**Background**
Exhibition halls and company lobbies want a flat screen that moves: it turns to a visitor, leans in and follows a talk. We need a six-axis collaborative arm that carries a screen upright, on a stand that staff can roll to a new spot. Visitors walk past it without a fence. The control cabinet is a separate unit.

**Goals**
- Payload 10 kg, screen included, at 1300 mm reach.
- Speed 120°/s at the base and shoulder, 180°/s at the other joints.
- A full turn each way at every joint.
- Any joint holds the full load when power fails, and can be freed by hand.
- The arm stops on contact with a person (ISO/TS 15066).
- The machine doesn't tip at full stretch, even in an emergency stop.

**Constraints**
- Volume: 1,500 a year. It is a premium product, but cost counts in parts that repeat.
- Mass: arm at most 35 kg, so that two people can lift it; whole machine at most 140 kg.
- Stance on the floor at most 2.5 m across. The arm's foot stands 800 to 1000 mm up.
- Floors may be out of level by 15 mm.
- Indoor use; the arm is closed to dust and splashes (IP54).
- Supply: 48 V, 12.5 A continuous and 25 A for 2 s.
- Screen: 590 by 345 mm, 4.2 kg, VESA 100, with its own mains and video leads and moulded plugs.
- Tool face to ISO 9409-1-50-4-M6. The arm's foot takes four M8 bolts on a 170 mm circle, as on customers' benches.
- The maker is a robot builder with a machine shop. It has no furnace for large parts, and it assembles by hand with straight drivers.

The designer's answer:

**What full stretch asks**

At 1300 mm the payload alone asks 10 × 9.81 × 1.3 = 128 N m of the shoulder. With the arm's own links I estimate 292 N m at the shoulder, 147 at the elbow and 25 at a wrist, to be confirmed by test. In daily use the load is the screen and its adapter, 4.5 kg. That takes off 5.5 × 9.81 × 1.3 = 70 N m and leaves about 222 at the shoulder. The elbow falls to about 110 in the same way.

**Three sizes of one joint**

One joint size throughout would save drawings. But the large motor and reducer weigh 4.1 kg and the small ones 0.84 kg. Large units in three wrists add 9.8 kg about 1.2 m out, or 116 N m, and 292 + 116 = 408 N m is past the large joint's 330 N m peak. So I use one layout in three sizes: 150 mm housings at the base and shoulder, 116 mm at the elbow, 90 mm at the wrists.

| Joint | Motor, N m | Rated / peak, N m | Asked, N m |
|---|---|---|---|
| Large | 3.9 | 281 / 330 | 292 |
| Medium | 1.7 | 128 / 150 | 147 |
| Small | 0.6 | 45 / 56 | 25 |

Each joint has a frameless 48 V motor and a hat-type strain wave reducer. With the flexspline fixed and the circular spline as output, the ratio is 101:1. The motors then turn at 2020 rpm for 120°/s and 3030 rpm for 180°/s. The reducer's own crossed rollers carry the link, so there is no second main bearing; that those at the base bear the shoulder's 710 N m as a tilt is to be checked with the maker. Full payload at full stretch lies between rated and peak at the shoulder and elbow. It can be lifted through slowly, but not over and over. Held still, it asks at most 292 / 101 = 2.9 N m of the shoulder's motor and 147 / 101 = 1.5 N m of the elbow's, since friction in the reducer then helps. The screen alone lies within the ratings.

**Holding when the power fails**

A plain spring-applied disc brake needs a coil that lifts the whole clamping force, 524 N in the large joint. Instead, a small spring lifts an 8 mm pin into the path of a four-armed steel star on the motor shaft, and a solenoid pushes the pin 3 mm clear while there is power. A button on the solenoid frees the joint by hand with the cap off.

A rigid star would pass the whole shock to the reducer. This one slips between two linings under disc springs. Stock discs, 39.6 mm wide, press with 108 N each. At the lowest friction four of them would hold 323 N m against 292, and a tenth in hand is too little above visitors. So I have the discs made 37.5 mm wide, which by calculation gives 131 N in the same height. Four springs of 131 N, two faces and a 14.8 mm mean radius give 2 × 0.35 × 524 × 0.0148 × 101 = 548 N m at the joint. Lining friction may lie between 0.25 and 0.45, so the slip torque lies between about 392 and 705 N m. The low end holds 292 with a third in hand, and the high end is below the 841 N m that the reducer bears for a moment. The elbow, with two springs, slips at 196 to 352 N m, close below the 369 that its reducer bears, and the wrists, with one, at 53 to 96. Springs vary too, so each star is turned with a torque wrench before its joint is closed, and gets other springs or linings if it slips outside these limits. I take 710 N m as the worst load on the structure.

Four arms let a joint turn up to 90 / 101 = 0.9° before the pin catches.

**Housings, tubes and how they join**

The housings are T-shaped, with the joint in the barrel and the next link on the side port. Milling a large one from solid would start from about 11 kg of aluminium. At 9,000 housings a year I choose A356, gravity die cast round a sand core with 4 mm walls. The foundry heat treats the castings before we machine them. One bore then centres both the reducer and the bearing plate.

Links meet in a spigot and socket with radial countersunk screws, which a straight driver reaches from outside. Axial screws would need access from inside a closed link, or a wrench worked from the side. The large coupling has eighteen M5. If the joint tilts about its rim, the worst screw sees at most 4/3 × 710 / (18 × 0.066) = 797 N. Friction under a 6.5 kN preload gives 0.2 × 6500 = 1300 N, less what it takes to close the play, which leaves 1080. A pin and slot let each pair together one way only. A split acetal band and a rubber ring cover the screws and the gap.

The upper arm is a 6063 tube, 108 by 3 mm, and the forearm one of 85 by 2.5 mm. They are bonded and pinned to turned 6061 ends. At the bored end of the upper tube, 710 N m gives about 33 MPa, and some three times that at the pin holes, against a yield of 170.

**Keeping the stand on the floor**

The machine with full payload weighs 131 kg. With feet only as far out as the casters, at 435 mm, the tipping line lies 435 / √2 = 308 mm from the centre. It resists 131 × 9.81 × 0.308 = 396 N m, which the hardest stop exceeds. Ballast would have to bring the total to 235 kg, over the mass limit. So four legs slide out of sleeves and put the feet at 1050 mm. The tipping line moves to 742 mm and the resistance to 953 N m.

The legs are 89 by 3.5 mm square tube in S235. If two opposite feet carry everything, one sees 642 + 338 = 980 N. At the sleeve's mouth, 560 mm inboard, that bends the leg at about 17 MPa. The sleeves leave 3 mm of play, so one M12 cross bolt and a clamp tube press a wall of the leg against its sleeve. Column, sleeves and braces are sawn tube, welded and painted: this needs saws and jigs, no dies.

**Wires inside, screen leads outside**

A cable tube inside the hollow motor shaft carries the supply and data bus through each joint, in a bore of 15 mm, or 10 mm in the wrists. The wires twist there as the joint turns. Up to the elbow three contacts a pole share 12.5 A, or 4.2 A each against their 5 A limit; a 25 A peak puts 8.3 A on each for up to 2 s. Beyond it an 8 A fuse guards two.

The screen's moulded plugs are 20 and 28 mm wide and can't pass these bores. Their leads are therefore strapped outside in loops, with two cord grips on the adapter. This costs travel. From the normal pose the safety limits become ±60° at the base, ±30° at the shoulder and as little as 30° in all at wrist 2. The mains lead is coupled to its extension on the upper arm. A splash into a bare coupler could bring 230 V out to a hand, so the two halves of an IP54 case close round it, and a tie in the case's groove holds them shut and to the tube.

**Boards and covers**

A round board in each joint drives the motor and reads two magnetic rings, one on the motor and one on the output. A second processor watches encoders and currents and can cut both motor and brake, since contact must stop the arm. The power stage is cooled through pads by an aluminium cup on the housing's bulkhead. Seven PC-ABS caps, moulded with 2 mm walls and 1.5° draft, close the six housings and the elbow corner over foam gaskets.

Motors, reducers, bearings, seals, solenoids, sensors, casters, feet and the screen are bought.

**Assembly and service**

The stand is welded, coated and fitted with legs, casters and feet. Each joint is built from both ends of its housing: motor and reducer from the output side, brake, cooling plate and board from the cap side. The arm then grows from the base joint outward, and each bus is threaded as its joint goes on. Its caps go on last; then it is bolted to the stand and takes the screen. For a board change the output ring comes off and returns to a flat on its tube, so it keeps its angle.

**Check against the brief**

Contact and casters, both missed below, hold up the release, and so do the emergency stop and the test of the brakes with worn linings.

- 10 kg at 1300 mm: to be tested. By estimate it lies within peak torque, but the elbow has only 3 N m to spare and needs a stronger motor if the test finds more, and lifting it at full stretch over and over exceeds the ratings of both joints. The controller must pause such lifts before the motors overheat; how warm they get when they hold the load still is to be tested too.
- 120 and 180°/s: missed at full stretch with visitors in reach, otherwise to be tested. At rated torque and full speed the shoulder alone takes an estimated 1000 W, but the supply gives 600 W continuously and 1200 W for 2 s. The controller must slow the joints to stay within that. With visitors in reach, base, shoulder and elbow miss their speeds at full stretch, since the cap for contact lies lower. Whether that is quick enough, the buyer must say.
- Full turn each way: missed. Each joint can do it by itself, but in the arm the elbow stops at 168°, where wrist 1 nears the shoulder. On the stand the upper arm can't swing straight down either, since the elbow corner would meet the column. The screen's leads cut all six further. To the buyer: is the travel that remains enough for your shows?
- Hold without power: to be tested. At the lowest friction the brakes hold 392 against 292 N m at the shoulder and 196 against 147 at the elbow, a third in hand at both. How much of that is left with worn linings, the test must show.
- Freeing by hand: met, with the cap off and the arm held. Under 292 N m the star presses on the pin with 2.9 / 0.0325 = 89 N, so at friction 0.2 on both sides the button takes about 36 N.
- Stop on contact: missed so far. At full stretch 120°/s is 2.7 m/s, too hard a blow to a head. Unless a scanner on the stand finds nobody in reach, the second processors must cap the speed, at a value to be worked out from ISO/TS 15066 and tested with a force gauge. Where a scanner can see past the column has to be worked out too; the model has none.
- Tipping: met at rest on the feet, 953 against 292 N m. In an emergency stop: not shown. The brake's 710 N m alone is covered, but the stop also jerks the stand sideways or upward at shoulder height for about a tenth of a second. With the arm upright that adds 292 / 9.81 × 2.1 / 0.1 = 625 N at 1.02 m, in all about 1350 N m, so feet lift. Whether the stand drops back on them has to be worked out, then tested; if not, the legs must reach further. On the casters: missed so far. The arm must be folded there, and switches at the feet must allow only slow folding until all four carry. How a foot works its switch under load, and how the switches are wired to the cabinet, has to be worked out; the model doesn't have them.
- Arm mass: met, 28.9 kg. Whole machine: met, 125 kg, of which the stand's 92 kg is an estimate.
- Stance: met, 2.2 m. Pushed in, the legs meet the column after 125 mm, which still leaves 1.95 m, so they come out for a narrow door.
- Foot of the arm: met, 895 mm.
- Floor 15 mm out: met; the feet screw up 20 mm, and also down.
- IP54: to be tested. It covers the arm, not the screen. The arm's foot still needs a gasket on its plate. The mains coupler has its own splashproof case.
- Screen, tool and bench interfaces: met, with four M4 at 100 mm, four M6 on a 50 mm circle and four 8.5 mm holes on 170 mm. Supply: met for 12.5 A; the bus contacts at the 25 A peak are to be tested, and if 8.3 A is too much for them, the controller must keep to 3 × 5 = 15 A.
- Cost: not costed; the joints, six to a machine, must be priced before release.

design.py (build123d, millimetres) builds the pieces and their assembly, and ends with product, the parts list, where each made piece names the folder of its shop programs. Its other words: bodies: what moves as one, the first standing still; joins: how the copies of a body hold; joints: a tree, each at 0 in the pose drawn; stops: copies that meet at the end of a range; couples: gears, screws, belts and cables; springs: their two ends; cables: drawn only; order: each copy with the way it comes from, and how far; show: about six seconds of the product at work; yearly: how many are made in a year; spec: the ratings, loads, sizes and flows of such a product; drives: what moves each axis; tools: tool points with their payload; harnesses: wires and cables with their ends, holds and runs, cut to length. Part 1 of 3:

FILE: design.py
"""Six-axis collaborative arm (10 kg, 1300 mm) that carries a portrait screen, on a mobile stand."""

import math
from collections import defaultdict
from functools import cache

from build123d import *


# ---------------------------------------------------------------- axes and pose
SHOULDER_HEIGHT = 127.3
UPPER_ARM, FOREARM = 612, 572.3
UPPER_OFFSET, FORE_OFFSET = 176, 48.2  # of the tubes from the base axis
WRIST_OFFSET, TOOL_OFFSET = 115.7, 92.2
POSE = (170.5, 153.5, 144, 139, 74, -90.5)
FULL_RANGE = 360  # each way, without stops
ELBOW_FOLD = 168  # the bare elbow joint also turns 360 each way, but in the arm wrist 1 meets the shoulder 169 from straight

# ---------------------------------------------------------------- standard parts
PITCH = {2.5: 0.45, 3: 0.5, 4: 0.7, 5: 0.8, 6: 1, 8: 1.25, 12: 1.75, 20: 1.5}
CLEAR = {2.5: 2.9, 3: 3.4, 4: 4.5, 5: 5.5, 6: 6.6, 8: 9, 12: 13}
CAP_HEAD = {2.5: (4.5, 2), 3: (5.5, 2.5), 4: (7, 3), 5: (8.5, 4), 8: (13, 6)}  # ISO 4762: head, key
SUNK_HEAD, HEAD_SINK = 2.24, 0.2  # ISO 10642: head in diameters; how far it lies under a neck
HEXAGON = {8: (13, 5.3, 6.8), 12: (18, 7.5, 10.8)}  # ISO 4017 and 4032: flats, head, nut
BEARINGS = {6801: (12, 21, 5), 6803: (17, 26, 5), 6804: (20, 32, 7), 6805: (25, 37, 7)}
DRILL_POINT = 140

# ---------------------------------------------------------------- sizes that all joints share
EDGE = 0.5  # lead-in chamfers
SLIP_FIT, BOND_GAP, PRESS_FIT, RING_FIT = 0.06, 0.06, 0.04, 0.01  # on diameter
GEAR_FIT, PLATE_FIT = 0.02, 0.01  # reducer h6 and bearing plate js5 in one H6 bore, warmed to take them: the wave generator runs within 0.015 of the axis
JOINT_GAP, LAND = 1, 3.8  # the housing starts at JOINT_GAP and is relieved for the band up to LAND
NECK_STEP, NECK_CUT, BAND_T, RING_T, RING_STRETCH, BAND_SPLIT = 1.5, 5, 0.5, 1.4, 0.45, 1
FLANGE_SCREWS, GEAR_SCREWS = 16, 12  # the reducers' circles; in 12.9 their friction holds 3.5 times the peak torque
SEAL_Z, LAND_RUN, INNER_SEAL_W = 2, 2.3, 3  # the land runs on past the seal, which is pressed against a retaining ring
TUBE_BOND, TUBE_PIN_HOLE, HUB_WALL = 0.1, 3.1, 5.2  # the cable tube is bonded and pinned in a hub of the output flange
CLOCK_D, CLOCK_L, CLOCK_Z, CLOCK_PROUD, CLOCK_SLOT, CLOCK_DEPTH = 3, 6, 4, 2, 3.1, 6  # a pin in each spigot, a slot in each socket
MASTER_DEPTH = 1  # a joint is mastered with a gauge in its socket's slot and this notch in its housing's lip
RETAINER_T, RETAINER_W, GROOVE_W, GROOVE_DEPTH, GROOVE_LAND = 0.6, 1.8, 0.7, 0.5, 1.5  # spiral retaining rings
WALL = 4
RIM_SLANT, CROWN_SLANT = 19, 5
CAP_WALL, CAP_DRAFT, CAP_BEAD, BEAD_H = 2, 1.5, 0.8, 3
GASKET_T, GASKET_GAP, GASKET_W, GASKET_EAR = 1.5, 1, 3.2, 1.5  # closed-cell sponge rubber, soft enough for the plastic caps
CAP_GRIP, CAP_SCREW_L, CAP_THREAD = 4, 10, 7.5
BULKHEAD, FLOOR_STOCK, WAVE_GAP = 9, 1, 0.8
STAR_Z, STAR_T, STAR_ARMS, STAR_ARM_W, STAR_HOLLOW_Y, STAR_RIM = 3, 2, 4, 8, 5.8, 1.5  # brake, above the bulkhead
LINING_T, THRUST_T, KEY_DEPTH, CLUTCH_PLAY, DISC_CONE = 1, 1.5, 1, 0.3, 0.3  # the star's slip clutch
DISC_SPRINGS = {25: (37.5, 25.5, 0.5, 1.3, 131), 20: (31.7, 20.4, 0.4, 1.1, 81)}  # by shaft: outside, bore, thickness, free height, N as fitted
PIN_BORE, PIN_D, PIN_DEPTH, PIN_STEM, PIN_HEAD_H, PIN_POCKET, BRAKE_STROKE = 8, 7.94, 7, 3, 2.5, 4.3, 3
GUIDE_D, GUIDE_END_D, GUIDE_SEAT, GUIDE_FOOT, GUIDE_TOP, GUIDE_VENT = 12, 11, 6.5, 6.3, 11.4, 2  # the pin's bronze sleeve, held by bulkhead and cooling plate
WINDOW_Z, WINDOW_H = 2, 4  # where the star's tips pass through the sleeve
SPRING_D, SPRING_WIRE, SPRING_COILS, SPRING_FREE = 3.8, 0.3, 8, 14
SPRING_GRIP, SPRING_GRIP_L = 3.75, 1  # the end of the pin's pocket keeps the spring by its last coil
SOLENOID_D, SOLENOID_H, SOLENOID_THREAD, SOLENOID_PITCH, PLUNGER_D, RELEASE_H = 13, 20, 8, 0.75, 6, 4
CUP_DEPTH, DECK_Z, COOLER_T, POST_D, POST_H, BOARD_T = 8, 12, 3, 6, 2.5, 1.6  # cooling plate and board
POST_ANGLES, POST_THREAD, TAIL_POCKET, PIN_RELIEF = (78, 180, 282), 7.5, 1.5, 13
SKIRT_SCREW_ANGLES, SKIRT_SCREW_SEAT, SKIRT_SCREW_L, SKIRT_THREAD, SKIRT_POCKET = (62, 160, 298), 11, 16, 6, 6
SKIRT_DOWEL_ANGLES, SKIRT_DOWEL_D, SKIRT_DOWEL_L = (318,), 3, 6  # the brake guide is the second dowel
HEAD_SIZE, HEAD_GAP = (5, 10, 5.8), 0.5  # encoder read head
ENCODER_T, ENCODER_COLLAR, SET_SCREW_L, SET_FLAT = 3, 5, 4, 0.3
BRAKE_ANGLE, LEAD_ANGLE = 116, 259
LEAD_HOLE, LEAD_NOTCH, WIRE_FLAT = 10, 8, 6
BRACKET_T, BRACKET_W, BRACKET_HEEL, BRACKET_FOOT, BRACKET_H, BRACKET_L = 1, 6, 3.5, 5, 22, 40
BUSH_WALL, BUSH_L, BUSH_RIM, GROMMET_BORE = 0.7, 5, 1.2, 4  # at the two ends of a cable tube
BUS_ANGLE, BRIDGE_ANGLE, BRAKE_PLUG_ANGLE = 42, 212, 152  # where the plugs stand on a joint board
BUS_PITCH = 3  # Micro-Fit headers
MOTOR_PEGS = (10.87, -3.18)  # Mega-Fit 2x3 header
BUS_PINS, PHASES = ("+48V", "+48V", "RUN", "BUS_A", "GND", "GND", "PE", "BUS_B"), "UVW"
MAIN_PINS = ("+48V", "+48V", "+48V", "RUN", "BUS_A", "GND", "GND", "GND", "PE", "BUS_B")  # the bus plugs ahead of the elbow's fuse
TOOL_PINS, TOOL_PLUGS = ("AI2", "AI3", "DI1", "DI0", "+24V", "DO1", "DO0", "GND"), ((-15, -13), (10, 0))


class Joint:
    """One size of joint. z runs from the face that the output flange meets to the cap; the side port points along +x."""

    def __init__(self, name, **sizes):
        self.name = name
        vars(self).update(sizes)
        self.r = self.d / 2
        self.port_r = self.r - 0.5
        self.neck_r = self.r - NECK_STEP
        self.ring_w = self.neck + JOINT_GAP + 0.5  # covers the gap wherever it lies in its groove
        self.rim_z, self.crown_z = self.port_z + self.rim, self.port_z + self.crown
        self.shaft_d, self.bearing_d, self.bearing_w = BEARINGS[self.bearing]
        self.tube_d, self.steady_d, self.steady_w = BEARINGS[self.steady]
        self.disc_d, self.disc_bore, self.disc_t, self.disc_free, self.disc_n = DISC_SPRINGS[self.shaft_d]
        self.seal_top = SEAL_Z + self.seal_w
        self.land_top = self.seal_top + LAND_RUN
        self.dish_z, self.foot_z = self.spline_z - self.web, self.spline_z - self.foot
        self.cross_z = self.spline_z + self.spline_h
        self.brim_z = self.cross_z + self.cross_h
        self.plate_z = self.brim_z + self.brim_h
        self.seat_z = self.plate_z + self.plate_h
        self.stator_z = self.seat_z + 1
        self.stator_top = self.stator_z + self.stator_h
        self.rotor_z = self.stator_z + (self.stator_h - self.stack) / 2
        self.bulkhead_z = self.stator_top + 1
        self.floor_z = self.bulkhead_z + BULKHEAD
        self.thrust_z = self.floor_z + STAR_Z + STAR_T + LINING_T
        self.motor_ring_z = self.thrust_z + THRUST_T + self.discs * self.disc_t + DISC_CONE + RETAINER_T
        self.shaft_top = self.motor_ring_z + ENCODER_T
        self.board_z = self.shaft_top + HEAD_GAP + HEAD_SIZE[2]
        self.cooler_z = self.board_z - POST_H - COOLER_T
        self.cooler_h = self.board_z - POST_H - self.floor_z
        self.output_ring_z = self.board_z + BOARD_T + HEAD_SIZE[2] + HEAD_GAP
        self.tube_top = self.output_ring_z + ENCODER_T + ENCODER_COLLAR
        self.front_top = self.seat_z - GROOVE_LAND - RETAINER_T
        self.front_z = self.front_top - self.bearing_w
        self.wave_z, self.wave_top = self.spline_z + 1, self.cross_z + 5
        self.nose_z = self.wave_z + INNER_SEAL_W + 0.5
        self.post_r = self.board_r - 4.2
        self.skirt_r = self.post_r - 4
        self.tie_r = self.bus_r - 12
        self.lead_r = self.stator_d / 2 - 3
        self.head_r = self.encoder_d / 2 - 2
        self.gear_thread = self.gear_screw_l - (self.seat_z - self.cross_z) + 1.5 * PITCH[self.screw]


# Reducer seats and screw circles: SHG-32, SHG-25 and SHG-17-100-2SO, which bear 841, 369 and 143 N m for a moment.
LARGE = Joint(
    "Large", d=150, port_z=83.3, port_x=UPPER_OFFSET - 83.3, rim=56, crown=87, crown_r=10, blend=10, neck=13.7,
    cap_screw=3, cap_screws=6, cap_screw_r=69,
    socket_d=132, spigot=15, radial_z=7, radials=18, radial_pitch=20, radial=5, radial_l=16, screw=5, dish_d=112, web=7, foot=16, land_d=132, seal_w=6,
    gear=32, spline_z=5, spline_h=15, cross_h=23.4, brim_h=3.6, plate_h=4, flange_screw_l=30, gear_screw_l=45,
    pitch_d=81, spline_d=110, inner_pcd=100, split_d=116, outer_pcd=132, gear_d=142,
    stator_d=115, stator_bore=76, stator_h=40, stack=26, bearing=6805, shaft_bore=19.5, steady=6803, tube_bore=15,
    encoder_d=46, pin_r=32.5, lining_d=34, discs=4, board_r=56, rated=281, peak=330, speed=120, motor_nm=3.9,
    amps=19.5, buses=(MAIN_PINS, MAIN_PINS), bus_r=36, bridge_r=38, lane=5.9, switch_v=9, pad=(18, 6), tails=(20, 10),
    grams=dict(stator=880, rotor=300, wave=340, flex=310, spline=490, inner=780, outer=1020))
MEDIUM = Joint(
    "Medium", d=116, port_z=63.3, port_x=70, rim=41, crown=68, crown_r=8, blend=6, neck=11.6,
    cap_screw=3, cap_screws=4, cap_screw_r=52,
    socket_d=102, spigot=11, radial_z=5.6, radials=18, radial_pitch=18, radial=4, radial_l=12, screw=4, dish_d=88, web=5, foot=14, land_d=100, seal_w=4,
    gear=25, spline_z=3, spline_h=12, cross_h=18.7, brim_h=3.3, plate_h=3, flange_screw_l=25, gear_screw_l=35,
    pitch_d=63.5, spline_d=85, inner_pcd=77, split_d=91, outer_pcd=102, gear_d=110,
    stator_d=85, stator_bore=54, stator_h=29, stack=18, bearing=6805, shaft_bore=19.5, steady=6803, tube_bore=15,
    encoder_d=46, pin_r=32.5, lining_d=34, discs=2, board_r=46.5, rated=128, peak=150, speed=180, motor_nm=1.7,
    amps=12, buses=(BUS_PINS, MAIN_PINS), bus_r=34, bridge_r=31, lane=5.9, switch_v=7.5, pad=(18, 6), tails=(8, 4),
    grams=dict(stator=400, rotor=120, wave=150, flex=145, spline=225, inner=380, outer=410))
SMALL = Joint(
    "Small", d=90, port_z=57.5, port_x=WRIST_OFFSET - 57.5, rim=33, crown=60, crown_r=10, blend=6, neck=9.1,
    cap_screw=2.5, cap_screws=3, cap_screw_r=40,
    socket_d=74, spigot=8, radial_z=4.7, radials=12, radial_pitch=30, radial=3, radial_l=12, screw=3, dish_d=62, web=4, foot=10, land_d=65, seal_w=3.5,
    gear=17, spline_z=2, spline_h=7.5, cross_h=16, brim_h=3, plate_h=3, flange_screw_l=20, gear_screw_l=30,
    pitch_d=43, spline_d=60, inner_pcd=54, split_d=65, outer_pcd=74, gear_d=80,
    stator_d=60, stator_bore=38, stator_h=23, stack=14, bearing=6804, shaft_bore=14.5, steady=6801, tube_bore=10,
    encoder_d=38, pin_r=26.5, lining_d=32, discs=1, board_r=35.5, rated=45, peak=56, speed=180, motor_nm=0.6,
    amps=4.5, buses=(BUS_PINS, BUS_PINS), bus_r=26, bridge_r=26, lane=4, switch_v=4.4, pad=(12, 4), tails=(8, 4),
    grams=dict(stator=210, rotor=60, wave=55, flex=65, spline=75, inner=185, outer=190))
CORNER_Z = UPPER_OFFSET - FORE_OFFSET - MEDIUM.port_z  # the corner's port above its socket
RATIO = 101  # flexspline fixed, circular spline as output
FLAT_DEPTH, FLAT_PLAY = 0.6, 0.2  # two flats back up the wave generator's press fit, which alone centres it


class TubeEnd:
    """The fitting between a housing's port and a tube."""

    def __init__(self, name, joint, tube_d, tube_wall, rim, length):
        self.name, self.joint, self.tube_d, self.tube_wall, self.rim, self.length = name, joint, tube_d, tube_wall, rim, length
        self.sleeve_r = tube_d / 2 - tube_wall + SEAT_CUT - BOND_LINE


UPPER_D, FORE_D = 108, 85
UPPER_WALL, FORE_WALL = 3, 2.5
END_SLEEVE, END_WALL, LOCK_D, LOCK_L, LOCK_Z = 26, 3.5, 4, 6, 14
SEAT_CUT, BOND_LINE, LOCK_HOLE = 0.5, 0.1, 4.2  # the tubes are bored for their ends; epoxy fills the play round the pins
SHOULDER_END = TubeEnd("Shoulder tube end", LARGE, UPPER_D, UPPER_WALL, 8, 13)
ELBOW_END = TubeEnd("Elbow tube end", MEDIUM, UPPER_D, UPPER_WALL, 5.5, 7)
CORNER_END = TubeEnd("Corner tube end", MEDIUM, FORE_D, FORE_WALL, 8, 13)
WRIST_END = TubeEnd("Wrist tube end", SMALL, FORE_D, FORE_WALL, 5.5, 7)
UPPER_TUBE = UPPER_ARM - LARGE.port_x - MEDIUM.port_x - SHOULDER_END.length - ELBOW_END.length
FORE_TUBE = FOREARM - MEDIUM.port_x - SMALL.port_x - CORNER_END.length - WRIST_END.length

# ---------------------------------------------------------------- base, tool flange, screen
BASE_H = SHOULDER_HEIGHT - LARGE.port_z
FOOT_D, FOOT_PCD, FOOT_HOLE, LUG_W, LUG_H, LUG_SEAT, LUG_FILLET, LUG_BORE = 190, 170, 8.5, 23, 19, 14, 9, 14
BASE_BORE, INLET_Z, INLET_THREAD, INLET_FACE, INLET_SPOT = 130, -27, 20, 73, 26  # the bus plug passes the socket's thread
LEDGE_BORE, LEDGE_H, LOCATOR_D, LOCATOR_L, LOCATOR_PCD = 104, 6, 8, 16, 120  # two locating pins under the base
CLIP_AT, CLIP_BORE, CLIP_T, CLIP_W, CLIP_REACH = (50, 22), 4, 0.8, 6, 6.8  # on the ledge
EARTH_AT, EARTH_SCREW, EARTH_LUG_T = (42, -41), 4, 0.8  # on the ledge
MARK_D, MARK_DEPTH, MARK_Z = 4, 2, -16  # the zero mark in the drum
TOOL_L = TOOL_OFFSET - SMALL.port_z
TOOL_SPIGOT, TOOL_SPIGOT_H, TOOL_RECESS, TOOL_RECESS_H, TOOL_PCD = 63, 6.5, 31.5, 6, 50  # ISO 9409-1-50-4-M6
TOOL_THREAD, DOWEL_D, DOWEL_DEPTH = 10, 6, 7  # ISO 9409-1-50-4-M6
TOOL_ROOM, TOOL_BOARD_R, TOOL_SCREW_R, TOOL_SCREW_THREAD = 19, 33, 29, 5.5
TOOL_RELIEF, TOOL_POST_W = 1.5, 5.5  # the board lies on two posts, clear of the floor
OUTLET_Z, OUTLET_THREAD, OUTLET_PITCH, OUTLET_FACE, OUTLET_SPOT = -15, 8, 1, 43.5, 12
ADAPTER, ADAPTER_T, ADAPTER_R, ADAPTER_PILOT, SINK_D = 120, 8, 10, 3, 13.6
SADDLE_R, SADDLE_ANGLES, SADDLE_PITCH, ADAPTER_SHELF = 60, (90, 180), 20, 15  # two cord grips on the adapter's back
SADDLE_W, SADDLE_H, SADDLE_GAP, SADDLE_SCREW_L = 8, 9, 5.4, 16
VESA = 100  # VESA MIS-D, four M4
SCREEN_W, SCREEN_H, SCREEN_T, SCREEN_EDGE, BEZEL = 345, 590, 52, 16, 9
SCREEN_BACK, SCREEN_BACK_X = (285, 420), -25
SIDE_VENTS, SIDE_VENT_PITCH, SIDE_VENT_Y = 8, 10, 200
BAY_X, BAY_H, BAY_DEPTH, BAY_SOCKETS = -85, 240, 32, (15, -20)  # the recess that holds the screen's sockets

# ---------------------------------------------------------------- stand
MOUNT_Z, TOP_D, TOP_T = 895, 250, 10
COLUMN, COLUMN_WALL, COLUMN_R = 150, 5, 12
SLEEVE, SLEEVE_WALL, SLEEVE_R, SLEEVE_REACH = 100, 4, 10, 490
LEG, LEG_WALL, LEG_R, LEG_REACH = 89, 3.5, 8, 1100
LEG_L = 900
LEG_Z, CROSS_BOLT_X, BLOCK_L = 230, 435, 100
BRACE, BRACE_WALL, BRACE_R, BRACE_RISE, BRACE_ANGLE = 40, 3, 5, 300, 45
VENT_D = 5
LEG_SHIFT = (SLEEVE - LEG) / 2 - SLEEVE_WALL  # a leg lies on its sleeve's floor and against the wall under the bolt's head
CROSS_HOLE, CLAMP_D, CLAMP_WALL, CLAMP_L, CLAMP_HOLE = 14, 20, 3.5, 95, 22  # the nut presses these two walls together through a tube
SEAT_L, SEAT_W, SEAT_H, SEAT_T, SEAT_BEND = 108, 108, 25, 3, 3
CASTER_HOLES, CASTER_PLATE, WHEEL_D, WHEEL_W, TRAIL = (74, 74), (98, 98, 4), 125, 36, 38
CASTER_HEADING = -6
PAD_D, STUD_THREAD_Z, FOOT_NUT_Z, STUD_TOP = 80, 40, 49, 160
SOLE_T = 3
COLUMN_Z = LEG_Z - SLEEVE / 2
COLUMN_L = MOUNT_Z - TOP_T - COLUMN_Z
SLEEVE_L = SLEEVE_REACH - COLUMN / 2
BRACE_L = BRACE_RISE / math.sin(math.radians(BRACE_ANGLE))
CASTER_H = COLUMN_Z - SEAT_H
FOOT_X = LEG_REACH - BLOCK_L / 2

# ---------------------------------------------------------------- the screen's leads
TIE_W, TIE_T, TIE_EYE, LEAD_D = 5, 1.3, 12.4, 6
TIE_TAIL, LEAD_TIE_W = 35, 3.6
CONTACT_GRIP = 0.03
COUPLER_D, COUPLER_L, PLUG_D, PLUG_L, LEAD_END = 42, 80, 32, 55, 20
CASE_D, CASE_BACK, CASE_FRONT, CASE_END, CASE_TIE_Z = 46, -86, 61, 4, 35  # the splashproof case round the mains coupler
CASE_EYE = CASE_D - 2 * TIE_T  # its tie lies in a groove, so that the case rests on the tube
VIDEO_PLUG, APPLIANCE_PLUG = (10, 20, 40, 4.5, 14, 9), (20, 28, 50, 16, 23, 17)  # grip, then nose: HDMI type A, IEC 60320 C13

UP, DOWN = (Align.CENTER, Align.CENTER, Align.MIN), (Align.CENTER, Align.CENTER, Align.MAX)
FLIP = Rot(180, 0, 0)


# ================================================================ features
def polar(r, angle):
    return r * math.cos(math.radians(angle)), r * math.sin(math.radians(angle))


def circle_of(r, count, start=0.0):
    return [polar(r, start + 360 * k / count) for k in range(count)]


def radial_places(j, r):
    """A coupling's screws, their own z outward: two rows that leave room for the clocking pin and for the elbow corner's port."""
    row = j.radials // 2
    return [Rot(0, 0, middle + (k - (row - 1) / 2) * j.radial_pitch) * Pos(r, 0, -j.radial_z) * Rot(0, 90, 0) for middle in (90, 270) for k in range(row)]


def outline(*corners):
    """A turned outline from corners (r, z) or (r, z, chamfer)."""
    points = []
    for k, (r, z, *size) in enumerate(corners):
        if not size:
            points.append((r, z))
            continue
        for r1, z1, *_ in (corners[k - 1], corners[(k + 1) % len(corners)]):
            share = size[0] / math.hypot(r1 - r, z1 - z)
            points.append((r + (r1 - r) * share, z + (z1 - z) * share))
    return points


def ring_outline(bore, outside, z0, z1):
    return [(bore / 2, z0), (outside / 2, z0), (outside / 2, z1), (bore / 2, z1)]


def half_section(points):
    """The sketch of a turned outline, to revolve about z."""
    with BuildSketch(Plane.XZ) as sketch:
        with BuildLine():
            Polyline(*points, close=True)
        make_face()
    return sketch.sketch


def point_of(d):
    return d / 2 / math.tan(math.radians(DRILL_POINT / 2))


def drilled_depth(m, thread):
    return thread + 2 * PITCH[m]


@cache
def tapped_hole(m, thread, above=0):
    """A blind tapped hole that goes down from z = 0."""
    core, depth = (m - PITCH[m]) / 2, drilled_depth(m, thread)
    with BuildPart() as hole:
        revolve(half_section([(0, above), (m / 2, above), (m / 2, -thread), (core, -thread), (core, -depth), (0, -depth - point_of(2 * core))]), Axis.Z)
    return hole.part


@cache
def reamed_hole(d, depth):
    """A blind reamed hole that goes down from z = 0."""
    pilot = d / 2 - 0.1
    with BuildPart() as hole:
        revolve(half_section([(0, 0), (d / 2, 0), (d / 2, -depth), (pilot, -depth), (pilot, -depth - 1), (0, -depth - 1 - point_of(2 * pilot))]), Axis.Z)
    return hole.part


def port_place(j, port_z=None):
    """The face of the side port, z outward."""
    return Pos(j.port_x, 0, port_z or j.port_z) * Rot(0, 90, 0)


def slanted(z, angle):
    """A plane through the axis at z that rises toward the port."""
    return Plane(Pos(0, 0, z) * Rot(0, -angle, 0))


def rim_height(j, x):
    return x * math.tan(math.radians(RIM_SLANT))


def cap_screw_points(j):
    return circle_of(j.cap_screw_r, j.cap_screws, 180 / j.cap_screws)


def skirt_points(j, angles):
    return [polar(j.post_r, angle) for angle in angles]


def head_seats(j, socket=Location()):
    """Where a socket's radial screws enter its neck."""
    return [socket * place for place in radial_places(j, j.neck_r)]


def sink_diameter(j):
    return SUNK_HEAD * j.radial + 2 * HEAD_SINK


@cache
def radial_hole(j):
    """A countersunk hole that goes down from z = 0 through a socket's neck."""
    hole, sink, depth = CLEAR[j.radial] / 2, sink_diameter(j) / 2, j.neck_r - j.socket_d / 2 + 1
    with BuildPart() as cutter:
        revolve(half_section([(0, HEAD_SINK), (sink + HEAD_SINK, HEAD_SINK), (hole, hole - sink), (hole, -depth), (0, -depth)]), Axis.Z)
    return cutter.part


def cut_socket_holes(j, socket=Location()):
    with Locations(*head_seats(j, socket)):
        add(radial_hole(j), mode=Mode.SUBTRACT)
    with Locations(socket * Pos(-(j.neck_r + j.socket_d / 2) / 2, 0, 0)):
        Box(j.neck_r - j.socket_d / 2 + 2, CLOCK_SLOT, CLOCK_DEPTH, align=DOWN, mode=Mode.SUBTRACT)


@cache
def socket_cutter(j):
    """The bore and the neck of a socket whose face lies at z = 0."""
    r, depth = j.socket_d / 2, j.spigot + 1
    with BuildPart() as cutter:
        revolve(half_section([(0, 1), (r + EDGE + 1, 1), (r, -EDGE), (r, -depth), (0, -depth)]), Axis.Z)
        revolve(half_section(ring_outline(2 * j.neck_r, 2 * (j.neck_r + NECK_CUT), -j.neck, 1)), Axis.Z)
    return cutter.part


def clock_place(j):
    return Pos(-j.socket_d / 2, 0, -CLOCK_Z) * Rot(0, -90, 0)


def cut_spigot_holes(j):
    depth = (j.socket_d - j.dish_d) / 2 + 1
    with Locations(*radial_places(j, j.socket_d / 2)):
        Cylinder(j.radial / 2, depth, align=DOWN, mode=Mode.SUBTRACT)
    with Locations(clock_place(j)):
        Cylinder(CLOCK_D / 2, depth, align=DOWN, mode=Mode.SUBTRACT)


def square_tube(size, wall, radius, plane):
    with BuildSketch(plane) as section:
        RectangleRounded(size, size, radius)
        RectangleRounded(size - 2 * wall, size - 2 * wall, radius - wall, mode=Mode.SUBTRACT)
    return section.sketch


# ================================================================ castings and covers
# The castings are heat treated to T6 before they are machined.
@cache
def tee_body(j, port_z):
    """Barrel and side port with their blend, longer than the housing at all three ends."""
    with BuildPart() as tee:
        with Locations((0, 0, -15)):
            Cylinder(j.r, port_z + j.r + 45, rotation=(0, 0, 180), align=UP)
        with Locations(Pos(0, 0, port_z) * Rot(0, 90, 0)):
            Cylinder(j.port_r, j.port_x + 15, align=UP)
        fillet(tee.edges().filter_by(GeomType.BSPLINE), j.blend)
    return tee.part


def cap_room_sketch(j, z):
    """The room under the cap, with a rib for each cap screw."""
    boss = j.cap_screw + 0.8
    with BuildSketch(Plane.XY.offset(z)) as room:
        Circle(j.r - WALL)
        with PolarLocations(j.cap_screw_r + 5, j.cap_screws, 180 / j.cap_screws):
            SlotCenterToCenter(10, 2 * boss, mode=Mode.SUBTRACT)
    return room.sketch


@cache
def housing_room(j):
    """The cored rooms of a housing: under the cap, and the wire way from the port."""
    with BuildPart() as room:
        with Locations(Pos(0.45 * j.r, 0, j.port_z) * Rot(0, 90, 0)):
            Cylinder(j.socket_d / 2 - 1.5, j.port_x, align=UP)
        Cylinder(j.stator_d / 2 + 5, j.floor_z + FLOOR_STOCK, rotation=(0, 0, 180), align=UP, mode=Mode.SUBTRACT)
        Cylinder(j.r - 0.2, j.seat_z + j.gear_thread + 5, rotation=(0, 0, 180), align=UP, mode=Mode.SUBTRACT)
        extrude(cap_room_sketch(j, j.floor_z + FLOOR_STOCK), amount=j.r + 20)
    return room.part


def housing_bore(j, stock=0.0):
    """Seal seat, gear seat, stator seat and rear bearing seat."""
    mouth, gear, stator, bearing, lip = (j.gear_d + SLIP_FIT) / 2, (j.gear_d + GEAR_FIT) / 2 - stock, (j.stator_d + BOND_GAP) / 2, j.bearing_d / 2, j.bearing_d / 2 - 2.5
    spring_z = j.bulkhead_z + j.bearing_w + WAVE_GAP
    return outline((0, JOINT_GAP), (mouth + EDGE, JOINT_GAP), (mouth, JOINT_GAP + EDGE), (mouth, j.brim_z - 8), (gear, j.brim_z - 7), (gear, j.seat_z), (stator, j.seat_z, EDGE),
                   (stator, j.stator_top), (stator - 1.5, j.stator_top), (stator - 1.5, j.bulkhead_z), (bearing, j.bulkhead_z, EDGE),
                   (bearing, spring_z), (lip, spring_z), (lip, j.floor_z + 2), (0, j.floor_z + 2))


def seal_groove(j):
    return j.seal_top + RETAINER_T - GROOVE_W, j.seal_top + RETAINER_T


def floor_radius(j):
    return j.board_r + 0.3


@cache
def make_housing(j):
    with BuildPart() as part:
        add(tee_body(j, j.port_z))
        split(bisect_by=Plane.XY.offset(JOINT_GAP))
        split(bisect_by=Plane.YZ.offset(j.port_x), keep=Keep.BOTTOM)
        split(bisect_by=slanted(j.rim_z, RIM_SLANT), keep=Keep.BOTTOM)
        add(housing_room(j), mode=Mode.SUBTRACT)
        revolve(half_section(housing_bore(j)), Axis.Z, mode=Mode.SUBTRACT)
        revolve(half_section(ring_outline(j.gear_d - 1, j.gear_d + 2 * GROOVE_DEPTH, *seal_groove(j))), Axis.Z, mode=Mode.SUBTRACT)
        revolve(half_section(ring_outline(2 * j.neck_r - 0.4, j.d + 30, 0, LAND)), Axis.Z, mode=Mode.SUBTRACT)
        with Locations((0, 0, j.floor_z)):
            Cylinder(floor_radius(j), FLOOR_STOCK + 1, align=UP, mode=Mode.SUBTRACT)
        with Locations(port_place(j)):
            add(socket_cutter(j), mode=Mode.SUBTRACT)
        cut_socket_holes(j, port_place(j))
        with Locations(*[Pos(x, y, j.seat_z) * FLIP for x, y in circle_of(j.outer_pcd / 2, GEAR_SCREWS, 180 / GEAR_SCREWS)]):
            add(tapped_hole(j.screw, j.gear_thread), mode=Mode.SUBTRACT)
        with Locations(*[(x, y, j.floor_z) for x, y in skirt_points(j, SKIRT_SCREW_ANGLES)]):
            add(tapped_hole(3, SKIRT_THREAD), mode=Mode.SUBTRACT)
        with Locations(*[(x, y, j.floor_z) for x, y in skirt_points(j, SKIRT_DOWEL_ANGLES)]):
            Cylinder(SKIRT_DOWEL_D / 2, SKIRT_DOWEL_L / 2, align=DOWN, mode=Mode.SUBTRACT)
        with Locations((0, j.neck_r, JOINT_GAP)):
            Box(CLOCK_SLOT, 10, MASTER_DEPTH, align=UP, mode=Mode.SUBTRACT)
        with Locations(*[(x, y, j.rim_z + rim_height(j, x)) for x, y in cap_screw_points(j)]):
            add(tapped_hole(j.cap_screw, CAP_THREAD, 2), mode=Mode.SUBTRACT)
        with Locations((*polar(j.pin_r, BRAKE_ANGLE), j.floor_z)):
            Cylinder(GUIDE_END_D / 2 - 0.1, PIN_DEPTH, align=DOWN, mode=Mode.SUBTRACT)
            Cylinder(GUIDE_END_D / 2, GUIDE_SEAT, align=DOWN, mode=Mode.SUBTRACT)
            Cone(GUIDE_END_D / 2, GUIDE_END_D / 2 + 0.2, 0.2, align=DOWN, mode=Mode.SUBTRACT)
            Cylinder(GUIDE_VENT / 2, BULKHEAD, align=DOWN, mode=Mode.SUBTRACT)
        with Locations((*polar(j.lead_r, LEAD_ANGLE), j.stator_top + 0.5)):
            Cylinder(LEAD_HOLE / 2, BULKHEAD + 3, align=UP, mode=Mode.SUBTRACT)
    return part.part


@cache
def corner_room():
    j = MEDIUM
    with BuildPart() as room:
        with Locations((0, 0, -25)):
            Cylinder(j.socket_d / 2 - 1.5, 45, align=UP)
        extrude(cap_room_sketch(j, j.spigot + 5), amount=CORNER_Z + j.r + 25)
        with Locations(Pos(0.45 * j.r, 0, CORNER_Z) * Rot(0, 90, 0)):
            Cylinder(j.socket_d / 2 - 1.5, j.port_x, align=UP)
    return room.part


@cache
def make_elbow_corner():
    j = MEDIUM
    with BuildPart() as part:
        add(tee_body(j, CORNER_Z))
        split(bisect_by=Plane.XY)
        split(bisect_by=Plane.YZ.offset(j.port_x), keep=Keep.BOTTOM)
        split(bisect_by=slanted(CORNER_Z + j.rim, RIM_SLANT), keep=Keep.BOTTOM)
        add(corner_room(), mode=Mode.SUBTRACT)
        for socket in (FLIP, port_place(j, CORNER_Z)):
            with Locations(socket):
                add(socket_cutter(j), mode=Mode.SUBTRACT)
            cut_socket_holes(j, socket)
        with Locations(*[(x, y, CORNER_Z + j.rim + rim_height(j, x)) for x, y in cap_screw_points(j)]):
            add(tapped_hole(j.cap_screw, CAP_THREAD, 2), mode=Mode.SUBTRACT)
    return part.part


@cache
def cap_dome(j, wall=0):
    """The cap's outside, or with a wall its inside; z = 0 is the middle of the housing's rim."""
    taper, reach = math.tan(math.radians(CAP_DRAFT)), 0.8 * j.r
    crown = slanted(j.crown - j.rim - wall, CROWN_SLANT)
    r = j.r - 0.3 - wall
    with BuildPart() as dome:
        Cone(r + reach * taper, r - reach * taper, 2 * reach)
        split(bisect_by=crown, keep=Keep.BOTTOM)
        fillet(dome.faces().filter_by(GeomType.PLANE).sort_by(Axis.Z)[-1].edges(), j.crown_r - wall)
    return dome.part


def cap_seats(j):
    return [(x, y, rim_height(j, x) + CAP_GRIP) for x, y in cap_screw_points(j)]


def well_radius(j):
    return CAP_HEAD[j.cap_screw][0] / 2 + 0.2


@cache
def cap_well(j):
    """A screw well with its hole, both drafted."""
    r, hole, depth = well_radius(j), CLEAR[j.cap_screw] / 2, 60
    with BuildPart() as well:
        revolve(half_section([(0, depth), (r + depth * math.tan(math.radians(0.6)), depth), (r, 0), (hole, 0), (hole - 0.1, -CAP_GRIP - 2), (0, -CAP_GRIP - 2)]), Axis.Z)
    return well.part


def rim_sketch(r, lift=0.0):
    """The ellipse in which the rim's plane cuts a barrel of radius r."""
    with BuildSketch(slanted(lift / math.cos(math.radians(RIM_SLANT)), RIM_SLANT)) as rim:
        Ellipse(r / math.cos(math.radians(RIM_SLANT)), r)
    return rim.sketch


@cache
def cap_outside(j):
    with BuildPart() as outside:
        add(cap_dome(j))
        loft([rim_sketch(j.r + CAP_BEAD + 0.06, GASKET_GAP), rim_sketch(j.r + CAP_BEAD, GASKET_GAP + BEAD_H)])
    return outside.part


@cache
def cap_inside(j):
    """The room in the cap, less the sleeves round the screw wells."""
    r, depth = well_radius(j) + 1.4, 70
    with BuildPart() as inside:
        add(cap_dome(j, CAP_WALL))
        with Locations(*[(x, y, z - CAP_GRIP - 4) for x, y, z in cap_seats(j)]):
            Cone(r, r + depth * math.tan(math.radians(0.6)), depth, align=UP, mode=Mode.SUBTRACT)
    return inside.part


def cap_parting():
    return slanted(0, RIM_SLANT).offset(GASKET_GAP)


def collar_radius(j):
    return CLEAR[j.cap_screw] / 2 + 1


def collar_points(j):
    """The cap screws as they pass the plane of the rim."""
    slant = math.radians(RIM_SLANT)
    return [(x / math.cos(slant) + GASKET_GAP / 2 * math.tan(slant), y) for x, y in cap_screw_points(j)]


@cache
def cap_collars(j):
    """They reach through the gasket and stand on the rim, so that the screws squeeze it by a third and no more."""
    with BuildPart() as collars:
        with Locations(*cap_seats(j)):
            Cylinder(collar_radius(j), CAP_GRIP + 2, align=DOWN)
        split(bisect_by=slanted(0, RIM_SLANT))
    return collars.part


@cache
def make_cap(j):
    with BuildPart() as part:
        add(cap_outside(j))
        split(bisect_by=cap_parting())
        add(cap_inside(j), mode=Mode.SUBTRACT)
        add(cap_collars(j))
        with Locations(*cap_seats(j)):
            add(cap_well(j), mode=Mode.SUBTRACT)
    return part.part


def gasket_radii(j):
    """Half axes of the gasket's outer and inner ellipse."""
    return [(r / math.cos(math.radians(RIM_SLANT)), r) for r in (j.r - 0.1, j.r - 0.1 - GASKET_W)]


def gasket_sketch(j):
    """A ring with an ear round each screw."""
    (outer, inner), hole = gasket_radii(j), collar_radius(j) + 0.2
    with BuildSketch() as gasket:
        Ellipse(*outer)
        Ellipse(*inner, mode=Mode.SUBTRACT)
        with Locations(*collar_points(j)):
            Circle(hole + GASKET_EAR)
            Circle(hole, mode=Mode.SUBTRACT)
    return gasket.sketch


@cache
def make_gasket(j):
    with BuildPart() as part:
        extrude(gasket_sketch(j), amount=GASKET_T)
    return part.part


def band_radius(j):
    return j.neck_r - 0.04  # the split band springs onto the neck


def band_width(j):
    return j.neck + LAND - 0.6


@cache
def make_slide_band(j):
    with BuildPart() as part:
        revolve(half_section(ring_outline(2 * band_radius(j), 2 * (band_radius(j) + BAND_T), 0, band_width(j))), Axis.Z, 360 - BAND_SPLIT)
    return part.part


def cover_ring_outline(j):
    r = j.neck_r + BAND_T - RING_STRETCH  # as moulded; it is stretched over the band
    return outline((r, 0), (r + RING_T, 0, 0.3), (r + RING_T, j.ring_w, 0.3), (r, j.ring_w))


@cache
def make_cover_ring(j):
    with BuildPart() as part:
        revolve(half_section(cover_ring_outline(j)), Axis.Z)
    return part.part


# ================================================================ turned pieces of a joint
def output_flange_outline(j):
    spigot, land, collar, pilot = (j.socket_d - SLIP_FIT) / 2, j.land_d / 2, j.gear_d / 2 - 0.6, (j.spline_d + SLIP_FIT) / 2
    hub = j.tube_d / 2 + HUB_WALL
    return outline((j.tube_d / 2, j.foot_z), (hub, j.foot_z), (hub, j.dish_z), (j.dish_d / 2, j.dish_z), (j.dish_d / 2, -j.spigot, 0.3), (spigot, -j.spigot, EDGE), (spigot, 0),
                   (collar, 0), (collar, 1.5), (land, 1.5), (land, j.land_top, EDGE), (pilot, j.land_top, 0.3), (pilot, j.spline_z), (j.tube_d / 2, j.spline_z, 0.3))


def tube_pin_place(j):
    """On the hub, in line with the clocking pin's hole, through which it is drilled and pressed in."""
    return Pos(-j.tube_d / 2 - HUB_WALL, 0, -CLOCK_Z) * Rot(0, -90, 0)


@cache
def make_output_flange(j):
    with BuildPart() as part:
        revolve(half_section(output_flange_outline(j)), Axis.Z)
        with Locations((0, 0, j.spline_z)), PolarLocations(j.inner_pcd / 2, FLANGE_SCREWS):
            Hole(CLEAR[j.screw] / 2)
        cut_spigot_holes(j)
        with Locations(tube_pin_place(j)):
            Hole(CLOCK_D / 2, HUB_WALL + 1)
    return part.part


def bearing_plate_outline(j, stock=0.0):
    seat, lip, hub, rim = (j.bearing_d - RING_FIT) / 2, j.bearing_d / 2 - 2, j.bearing_d / 2 + 3, (j.gear_d + GEAR_FIT - PLATE_FIT) / 2 + stock
    return outline((lip, j.front_z - 2), (hub, j.front_z - 2, EDGE), (hub, j.plate_z), (rim, j.plate_z, 0.3), (rim, j.seat_z, EDGE),
                   (seat, j.seat_z, EDGE), (seat, j.front_z), (lip, j.front_z))


def plate_groove(j):
    return j.front_top + RETAINER_T - GROOVE_W, j.front_top + RETAINER_T


@cache
def make_bearing_plate(j):
    with BuildPart() as part:
        revolve(half_section(bearing_plate_outline(j)), Axis.Z)
        revolve(half_section(ring_outline(j.bearing_d - 1, j.bearing_d + 2 * GROOVE_DEPTH, *plate_groove(j))), Axis.Z, mode=Mode.SUBTRACT)
        with Locations((0, 0, j.seat_z)), PolarLocations(j.outer_pcd / 2, GEAR_SCREWS, 180 / GEAR_SCREWS):
            Hole(CLEAR[j.screw] / 2)
    return part.part


def motor_shaft_outline(j):
    bore, journal = j.shaft_bore / 2, j.shaft_d / 2 + 0.005  # k5
    nose, collar, rotor = j.shaft_d / 2 - 0.5, j.shaft_d / 2 + 3, j.shaft_d / 2 + 1.5
    return outline((bore, j.nose_z), (nose, j.nose_z, EDGE), (nose, j.wave_top), (journal, j.wave_top), (journal, j.front_top), (rotor, j.front_top),
                   (rotor, j.rotor_z - 3), (collar, j.rotor_z - 3), (collar, j.rotor_z), (rotor, j.rotor_z), (rotor, j.bulkhead_z, 0.3),
                   (journal, j.bulkhead_z), (journal, j.shaft_top, EDGE), (bore, j.shaft_top))


def across_flats(j):
    return j.shaft_d - 1 - 2 * FLAT_DEPTH


def across_keys(j):
    return j.shaft_d - 2 * KEY_DEPTH


def key_length(j):
    """The flats on which the thrust washer follows the linings' wear."""
    return j.shaft_top - j.thrust_z + LINING_T / 2


def shaft_grooves(j):
    """For the rings at the front bearing and over the disc springs."""
    return (j.front_z - RETAINER_T, j.front_z - RETAINER_T + GROOVE_W), (j.motor_ring_z - GROOVE_W, j.motor_ring_z)


@cache
def make_motor_shaft(j):
    with BuildPart() as part:
        revolve(half_section(motor_shaft_outline(j)), Axis.Z)
        for groove in shaft_grooves(j):
            revolve(half_section(ring_outline(j.shaft_d - 2 * GROOVE_DEPTH, j.shaft_d + 1, *groove)), Axis.Z, mode=Mode.SUBTRACT)
        with Locations((0, 0, j.wave_top)), GridLocations(0, across_flats(j) + 4, 1, 2):
            Box(j.shaft_d, 4, j.wave_top, align=DOWN, mode=Mode.SUBTRACT)
        with Locations((0, 0, j.shaft_top)), GridLocations(0, across_keys(j) + 4, 1, 2):
            Box(j.shaft_d, 4, key_length(j), align=DOWN, mode=Mode.SUBTRACT)
    return part.part


def cable_tube_outline(j):
    bore, foot, body, journal = j.tube_bore / 2, (j.tube_d - TUBE_BOND) / 2, j.tube_d / 2 + 0.5, j.tube_d / 2 + 0.005
    return outline((bore, j.foot_z, 0.3), (foot, j.foot_z, 0.3), (foot, j.spline_z), (body, j.spline_z), (body, j.cooler_z, 0.2),
                   (journal, j.cooler_z), (journal, j.tube_top, 0.3), (bore, j.tube_top, 0.3))


@cache
def make_cable_tube(j):
    with BuildPart() as part:
        revolve(half_section(cable_tube_outline(j)), Axis.Z)
        with Locations((SET_FLAT - j.tube_d / 2 - 1, 0, j.tube_top)):  # the flat that clocks the encoder ring
            Box(2, j.tube_d, ENCODER_COLLAR, align=DOWN, mode=Mode.SUBTRACT)
        with Locations(tube_pin_place(j)):
            Hole(TUBE_PIN_HOLE / 2, HUB_WALL + 3)
    return part.part


def brake_hub_outline(j):
    """z = 0 is the top of the bulkhead."""
    bore, nose, flange = (j.shaft_d - PRESS_FIT) / 2 + 0.005, j.shaft_d / 2 + 1.7, j.lining_d / 2
    low, seat = j.bearing_w - BULKHEAD, STAR_Z - LINING_T
    return outline((bore, low, 0.3), (nose, low), (nose, 0.5), (flange, 0.5), (flange, seat), (bore, seat))


@cache
def make_brake_hub(j):
    with BuildPart() as part:
        revolve(half_section(brake_hub_outline(j)), Axis.Z)
    return part.part


def star_sketch(j):
    """Four arms, hollowed to the pin where they strike it, on a ring little wider than the linings: a light star strikes softly."""
    tip, root = j.pin_r - PIN_STEM / 2 - 0.5, j.lining_d / 2 + STAR_RIM
    with BuildSketch() as star:
        Circle(root)
        with PolarLocations(root, STAR_ARMS):
            Rectangle(2 * (tip - root) - 0.3, STAR_ARM_W)
        fillet([v for v in star.vertices() if abs(math.hypot(v.X, v.Y) - root) < 0.01], PIN_BORE / 2)
        for side in (1, -1):
            with PolarLocations(j.pin_r, STAR_ARMS, side * math.degrees(math.asin(STAR_HOLLOW_Y / j.pin_r))):
                Circle(PIN_BORE / 2, mode=Mode.SUBTRACT)
        Circle((j.shaft_d + CLUTCH_PLAY) / 2, mode=Mode.SUBTRACT)
    return star.sketch


@cache
def make_brake_star(j):
    with BuildPart() as part:
        extrude(star_sketch(j), amount=STAR_T)
    return part.part


def thrust_washer_sketch(j):
    with BuildSketch() as bore:
        Circle((j.shaft_d + CLUTCH_PLAY) / 2)
        Rectangle(j.disc_d, across_keys(j) + CLUTCH_PLAY, mode=Mode.INTERSECT)
    with BuildSketch() as washer:
        Circle(math.ceil(j.disc_d + 1) / 2)
        add(bore.sketch, mode=Mode.SUBTRACT)
    return washer.sketch


@cache
def make_thrust_washer(j):
    with BuildPart() as part:
        extrude(thrust_washer_sketch(j), amount=THRUST_T)
    return part.part


def brake_pin_outline(stock=0.0):
    """As the solenoid holds it down; z = 0 is the top of the bulkhead."""
    body, stem, top = PIN_D / 2 + stock, PIN_STEM / 2, DECK_Z - BRAKE_STROKE
    return outline((0, 0), (SPRING_GRIP / 2, 0), (SPRING_GRIP / 2, -SPRING_GRIP_L), (PIN_POCKET / 2, -SPRING_GRIP_L), (PIN_POCKET / 2, -PIN_DEPTH), (body, -PIN_DEPTH, 0.3),
                   (body, STAR_Z - 0.5), (stem, STAR_Z - 0.5), (stem, top - PIN_HEAD_H), (body, top - PIN_HEAD_H), (body, top), (0, top))


@cache
def make_brake_pin():
    with BuildPart() as part:
        revolve(half_section(brake_pin_outline()), Axis.Z)
    return part.part


def brake_guide_outline():
    """z = 0 is the top of the bulkhead. Its foot is pressed in there, and its top slides into the cooling plate."""
    bore, foot, top, step = PIN_BORE / 2, (GUIDE_END_D + PRESS_FIT) / 2, (GUIDE_END_D - SLIP_FIT / 2) / 2, CUP_DEPTH - 0.5
    return outline((bore, -GUIDE_FOOT), (foot, -GUIDE_FOOT, 0.3), (foot, 0), (GUIDE_D / 2, 0), (GUIDE_D / 2, step), (top, step), (top, GUIDE_TOP, EDGE), (bore, GUIDE_TOP, 0.3))


@cache
def make_brake_guide():
    """It guides the pin below and above the star, and backs it where the star strikes; -x points to the joint's axis."""
    with BuildPart() as part:
        revolve(half_section(brake_guide_outline()), Axis.Z)
        with Locations((-PIN_STEM / 2, 0, WINDOW_Z)):
            Box(GUIDE_D, 2 * GUIDE_D, WINDOW_H, align=(Align.MAX, Align.CENTER, Align.MIN), mode=Mode.SUBTRACT)
    return part.part


@cache
def make_brake_spring():
    with BuildPart() as part:
        revolve(half_section(ring_outline(SPRING_D - 2 * SPRING_WIRE, SPRING_D, 0, PIN_DEPTH)), Axis.Z)
    return part.part

def cooling_plate_outline(j, stock=0.0):
    """A cup whose skirt stands on the bulkhead, at z = 0; the posts are milled from the stock on its top."""
    seat, hub, recess, low = (j.steady_d + SLIP_FIT) / 2, j.steady_d / 2 + 2, j.encoder_d / 2 + 0.7, j.cooler_h - COOLER_T  # the steady bearing floats in a plain bore
    top, mouth = j.cooler_h + stock, low + j.steady_w + 1.2
    return outline((j.skirt_r, 0, 0.3), (j.board_r, 0, 0.3), (j.board_r, top), (hub, top), (hub, mouth, 0.3), (seat, mouth, EDGE),
                   (seat, low, 0.3), (recess, low), (recess, CUP_DEPTH), (j.skirt_r, CUP_DEPTH))


def notch_radius(j):
    return j.board_r - 3


def skirt_notch_radius(j):
    return j.skirt_r + 1


def wire_ways(j, notch):
    """The flat for the bus wires and the notch for the motor leads, in cooling plate and board."""
    with BuildSketch() as ways:
        with Locations((j.board_r, 0)):
            Rectangle(2 * WIRE_FLAT, 2 * j.board_r)
        with PolarLocations(notch + 5, 1, LEAD_ANGLE):
            SlotCenterToCenter(10, LEAD_NOTCH)
    return ways.sketch


def tail_slots(j):
    """Pockets under the solder tails of the three headers: place, length between centres, width."""
    buses = [(Rot(0, 0, side * BUS_ANGLE) * Pos(j.bus_r, 0) * Rot(0, 0, 90), BUS_PITCH * len(pins) / 2, 8) for side, pins in zip((1, -1), j.buses)]
    return [*buses, (Rot(0, 0, BRIDGE_ANGLE) * Pos(j.bridge_r, 0), *j.tails)]


def head_window(j):
    with BuildSketch() as window, Locations((j.head_r, 0)):
        RectangleRounded(HEAD_SIZE[0] + 2, HEAD_SIZE[1] + 3, 2.5)
    return window.sketch


@cache
def make_cooling_plate(j):
    with BuildPart() as part:
        revolve(half_section(cooling_plate_outline(j)), Axis.Z)
        extrude(wire_ways(j, skirt_notch_radius(j)), amount=j.cooler_h, mode=Mode.SUBTRACT)
        extrude(head_window(j), amount=j.cooler_h, mode=Mode.SUBTRACT)
        with BuildSketch(Plane.XY.offset(j.cooler_h)):
            for place, length, width in tail_slots(j):
                with Locations(place):
                    SlotCenterToCenter(length, width)
        extrude(amount=-TAIL_POCKET, mode=Mode.SUBTRACT)
        with BuildSketch(Plane.XY.offset(SKIRT_SCREW_SEAT)), Locations(*[Rot(0, 0, angle) * Pos(j.post_r + 5, 0) for angle in SKIRT_SCREW_ANGLES]):
            SlotCenterToCenter(10, SKIRT_POCKET)
        extrude(amount=j.cooler_h, mode=Mode.SUBTRACT)
        with Locations(*skirt_points(j, SKIRT_SCREW_ANGLES)):
            Hole(CLEAR[3] / 2)
        with Locations(*[Pos(x, y) * FLIP for x, y in skirt_points(j, SKIRT_DOWEL_ANGLES)]):
            add(reamed_hole(SKIRT_DOWEL_D + SLIP_FIT / 2, SKIRT_DOWEL_L / 2 + 1), mode=Mode.SUBTRACT)
        with Locations(*[(x, y, j.cooler_h + POST_H) for x, y in skirt_points(j, POST_ANGLES)]):
            Cylinder(POST_D / 2, POST_H, align=DOWN)
            add(tapped_hole(3, POST_THREAD), mode=Mode.SUBTRACT)
        with Locations(polar(j.pin_r, BRAKE_ANGLE)):
            Cylinder(PIN_RELIEF / 2, CUP_DEPTH, align=UP, mode=Mode.SUBTRACT)
            Cylinder(GUIDE_END_D / 2, DECK_Z, align=UP, mode=Mode.SUBTRACT)
        with Locations((*polar(j.pin_r, BRAKE_ANGLE), j.cooler_h)):
            CounterBoreHole(SOLENOID_THREAD / 2, SOLENOID_D / 2 + 0.5, j.cooler_h - DECK_Z - COOLER_T, j.cooler_h - DECK_Z)
    return part.part


@cache
def make_cable_bracket():
    """z = 0 lies on the board, with the screw at the origin."""
    upright, under = BRACKET_FOOT + BRACKET_T, BRACKET_H - BRACKET_T
    with BuildPart() as part:
        with BuildSketch(Plane.XZ) as side:
            Polygon((-BRACKET_HEEL, 0), (upright, 0), (upright, under), (BRACKET_L, under), (BRACKET_L, BRACKET_H), (BRACKET_FOOT, BRACKET_H),
                    (BRACKET_FOOT, BRACKET_T), (-BRACKET_HEEL, BRACKET_T), align=None)
            for corners, radius in (([(upright, 0), (BRACKET_FOOT, BRACKET_H)], 2 * BRACKET_T), ([(BRACKET_FOOT, BRACKET_T), (upright, under)], BRACKET_T)):
                fillet([side.vertices().sort_by_distance(corner)[0] for corner in corners], radius)
        extrude(amount=BRACKET_W / 2, both=True)
        Hole(1.6)
    return part.part


def bracket_place(j):
    """Under the first board screw, with its arm under the bus wires."""
    (x, y), (tie_x, tie_y) = polar(j.post_r, POST_ANGLES[0]), polar(j.tie_r, BUS_ANGLE)
    return Pos(x, y, j.board_z + BOARD_T) * Rot(0, 0, math.degrees(math.atan2(tie_y - y, tie_x - x)))


def board_sketch(j):
    with BuildSketch() as board:
        Circle(j.board_r)
        Circle(j.steady_d / 2 + 2.5, mode=Mode.SUBTRACT)
        add(wire_ways(j, notch_radius(j)), mode=Mode.SUBTRACT)
        if j.board_r - j.pin_r > SOLENOID_D / 2 + 4:
            with Locations(polar(j.pin_r, BRAKE_ANGLE)):
                Circle(SOLENOID_D / 2 + 0.5, mode=Mode.SUBTRACT)
        else:
            with PolarLocations(j.pin_r + 5, 1, BRAKE_ANGLE):
                SlotCenterToCenter(10, SOLENOID_D + 1, mode=Mode.SUBTRACT)
    return board.sketch


@cache
def make_joint_board(j):
    with BuildPart() as part:
        extrude(board_sketch(j), amount=BOARD_T)
        with Locations(*skirt_points(j, POST_ANGLES)):
            Hole(1.6)
        if j is LARGE:  # for the pegs of the motor socket
            with Locations(*[bridge_point(j, side * MOTOR_PEGS[0], MOTOR_PEGS[1]) for side in (1, -1)]):
                Hole(1.5)
    return part.part


def bridge_point(j, outward, onward):
    """A place on the board, from the middle of the motor plug. The power stage lies under it, on gap pads."""
    return tuple((Rot(0, 0, BRIDGE_ANGLE) * Pos(j.bridge_r + outward, onward)).position)[:2]


@cache
def make_thermal_pad(j):
    with BuildPart() as part:
        Box(*j.pad, POST_H - 0.7, align=UP)
    return part.part


# ================================================================ tubes, base, tool flange, adapter
def lock_places(r, z):
    return [Rot(0, 0, angle) * Pos(r, 0, z) * Rot(0, 90, 0) for angle in (180, 0)]


def tube_end_outline(e):
    j, top = e.joint, e.length + END_SLEEVE
    spigot, bore, rim = (j.socket_d - SLIP_FIT) / 2, e.sleeve_r - END_WALL, j.neck_r + 1
    return outline((j.dish_d / 2, -j.spigot, 0.3), (spigot, -j.spigot, EDGE), (spigot, 0), (j.neck_r, 0), (j.neck_r, LAND), (rim, LAND), (rim, e.rim),
                   (e.tube_d / 2, e.length), (e.sleeve_r, e.length), (e.sleeve_r, top, 1), (bore, top, EDGE), (bore, e.rim + 2), (j.dish_d / 2, 2))


@cache
def make_tube_end(e):
    with BuildPart() as part:
        revolve(half_section(tube_end_outline(e)), Axis.Z)
        cut_spigot_holes(e.joint)
        with Locations(*lock_places(e.sleeve_r, e.length + LOCK_Z)):
            Hole(LOCK_D / 2, LOCK_L)
    return part.part


def tube_outline(d, wall, length):
    bore, seat, depth = d / 2 - wall, d / 2 - wall + SEAT_CUT, END_SLEEVE + 1
    return outline((bore, depth), (seat, depth), (seat, 0, EDGE), (d / 2, 0), (d / 2, length), (seat, length, EDGE), (seat, length - depth), (bore, length - depth))


@cache
def make_tube(d, wall, length):
    with BuildPart() as part:
        revolve(half_section(tube_outline(d, wall, length)), Axis.Z)
        with Locations(*lock_places(d / 2, LOCK_Z), *lock_places(d / 2, length - LOCK_Z)):
            Hole(LOCK_HOLE / 2, LOCK_L)
    return part.part


def base_outline():
    j = LARGE
    return outline((LEDGE_BORE / 2, -BASE_H, EDGE), (FOOT_D / 2, -BASE_H, EDGE), (FOOT_D / 2, LUG_H - BASE_H, 1), (j.port_r, LUG_H - BASE_H), (j.port_r, -j.neck),
                   (j.neck_r, -j.neck), (j.neck_r, 0), (j.socket_d / 2, 0, EDGE), (j.socket_d / 2, -j.spigot - 1), (BASE_BORE / 2, -j.spigot - 1),
                   (BASE_BORE / 2, LEDGE_H - BASE_H), (LEDGE_BORE / 2, LEDGE_H - BASE_H, EDGE))


def foot_sketch():
    """The drum with its four lugs, which the turned rim ends."""
    r = LARGE.port_r + 0.3
    with BuildSketch() as foot:
        Circle(r)
        with PolarLocations(FOOT_PCD / 2, 4, 45):
            Rectangle(30, LUG_W)
        fillet([v for v in foot.vertices() if abs(math.hypot(v.X, v.Y) - r) < 0.01 and abs(v.Y) > 1], LUG_FILLET)
    return foot.sketch


def clip_place(x=0.0):
    return Pos(*CLIP_AT, LEDGE_H - BASE_H) * Rot(0, 0, 45) * Pos(x, 0, 0)


def mark_place():
    return Pos(-LARGE.port_r, 0, MARK_Z) * Rot(0, -90, 0)


@cache
def make_base():
    with BuildPart() as part:
        revolve(half_section(base_outline()), Axis.Z)
        extrude(foot_sketch(), amount=-BASE_H, mode=Mode.INTERSECT)
        with Locations((0, 0, LUG_SEAT - BASE_H)), PolarLocations(FOOT_PCD / 2, 4, 45):
            Cylinder(LUG_BORE / 2, LUG_H, align=UP, mode=Mode.SUBTRACT)
            Hole(FOOT_HOLE / 2)
        with PolarLocations(LOCATOR_PCD / 2, 2, 90):
            Hole(LOCATOR_D / 2 + 0.05)
        with Locations(clip_place(CLIP_REACH)):
            Hole(1.5)
        with Locations(EARTH_AT):
            Hole(EARTH_SCREW / 2)
        with Locations(mark_place()):
            Hole(MARK_D / 2, MARK_DEPTH)
        cut_socket_holes(LARGE)
        with Locations(Pos(INLET_FACE, 0, INLET_Z) * Rot(0, 90, 0)):
            Cylinder(INLET_SPOT / 2, 4, align=UP, mode=Mode.SUBTRACT)
            Cylinder(INLET_THREAD / 2, 12, align=DOWN, mode=Mode.SUBTRACT)
    return part.part
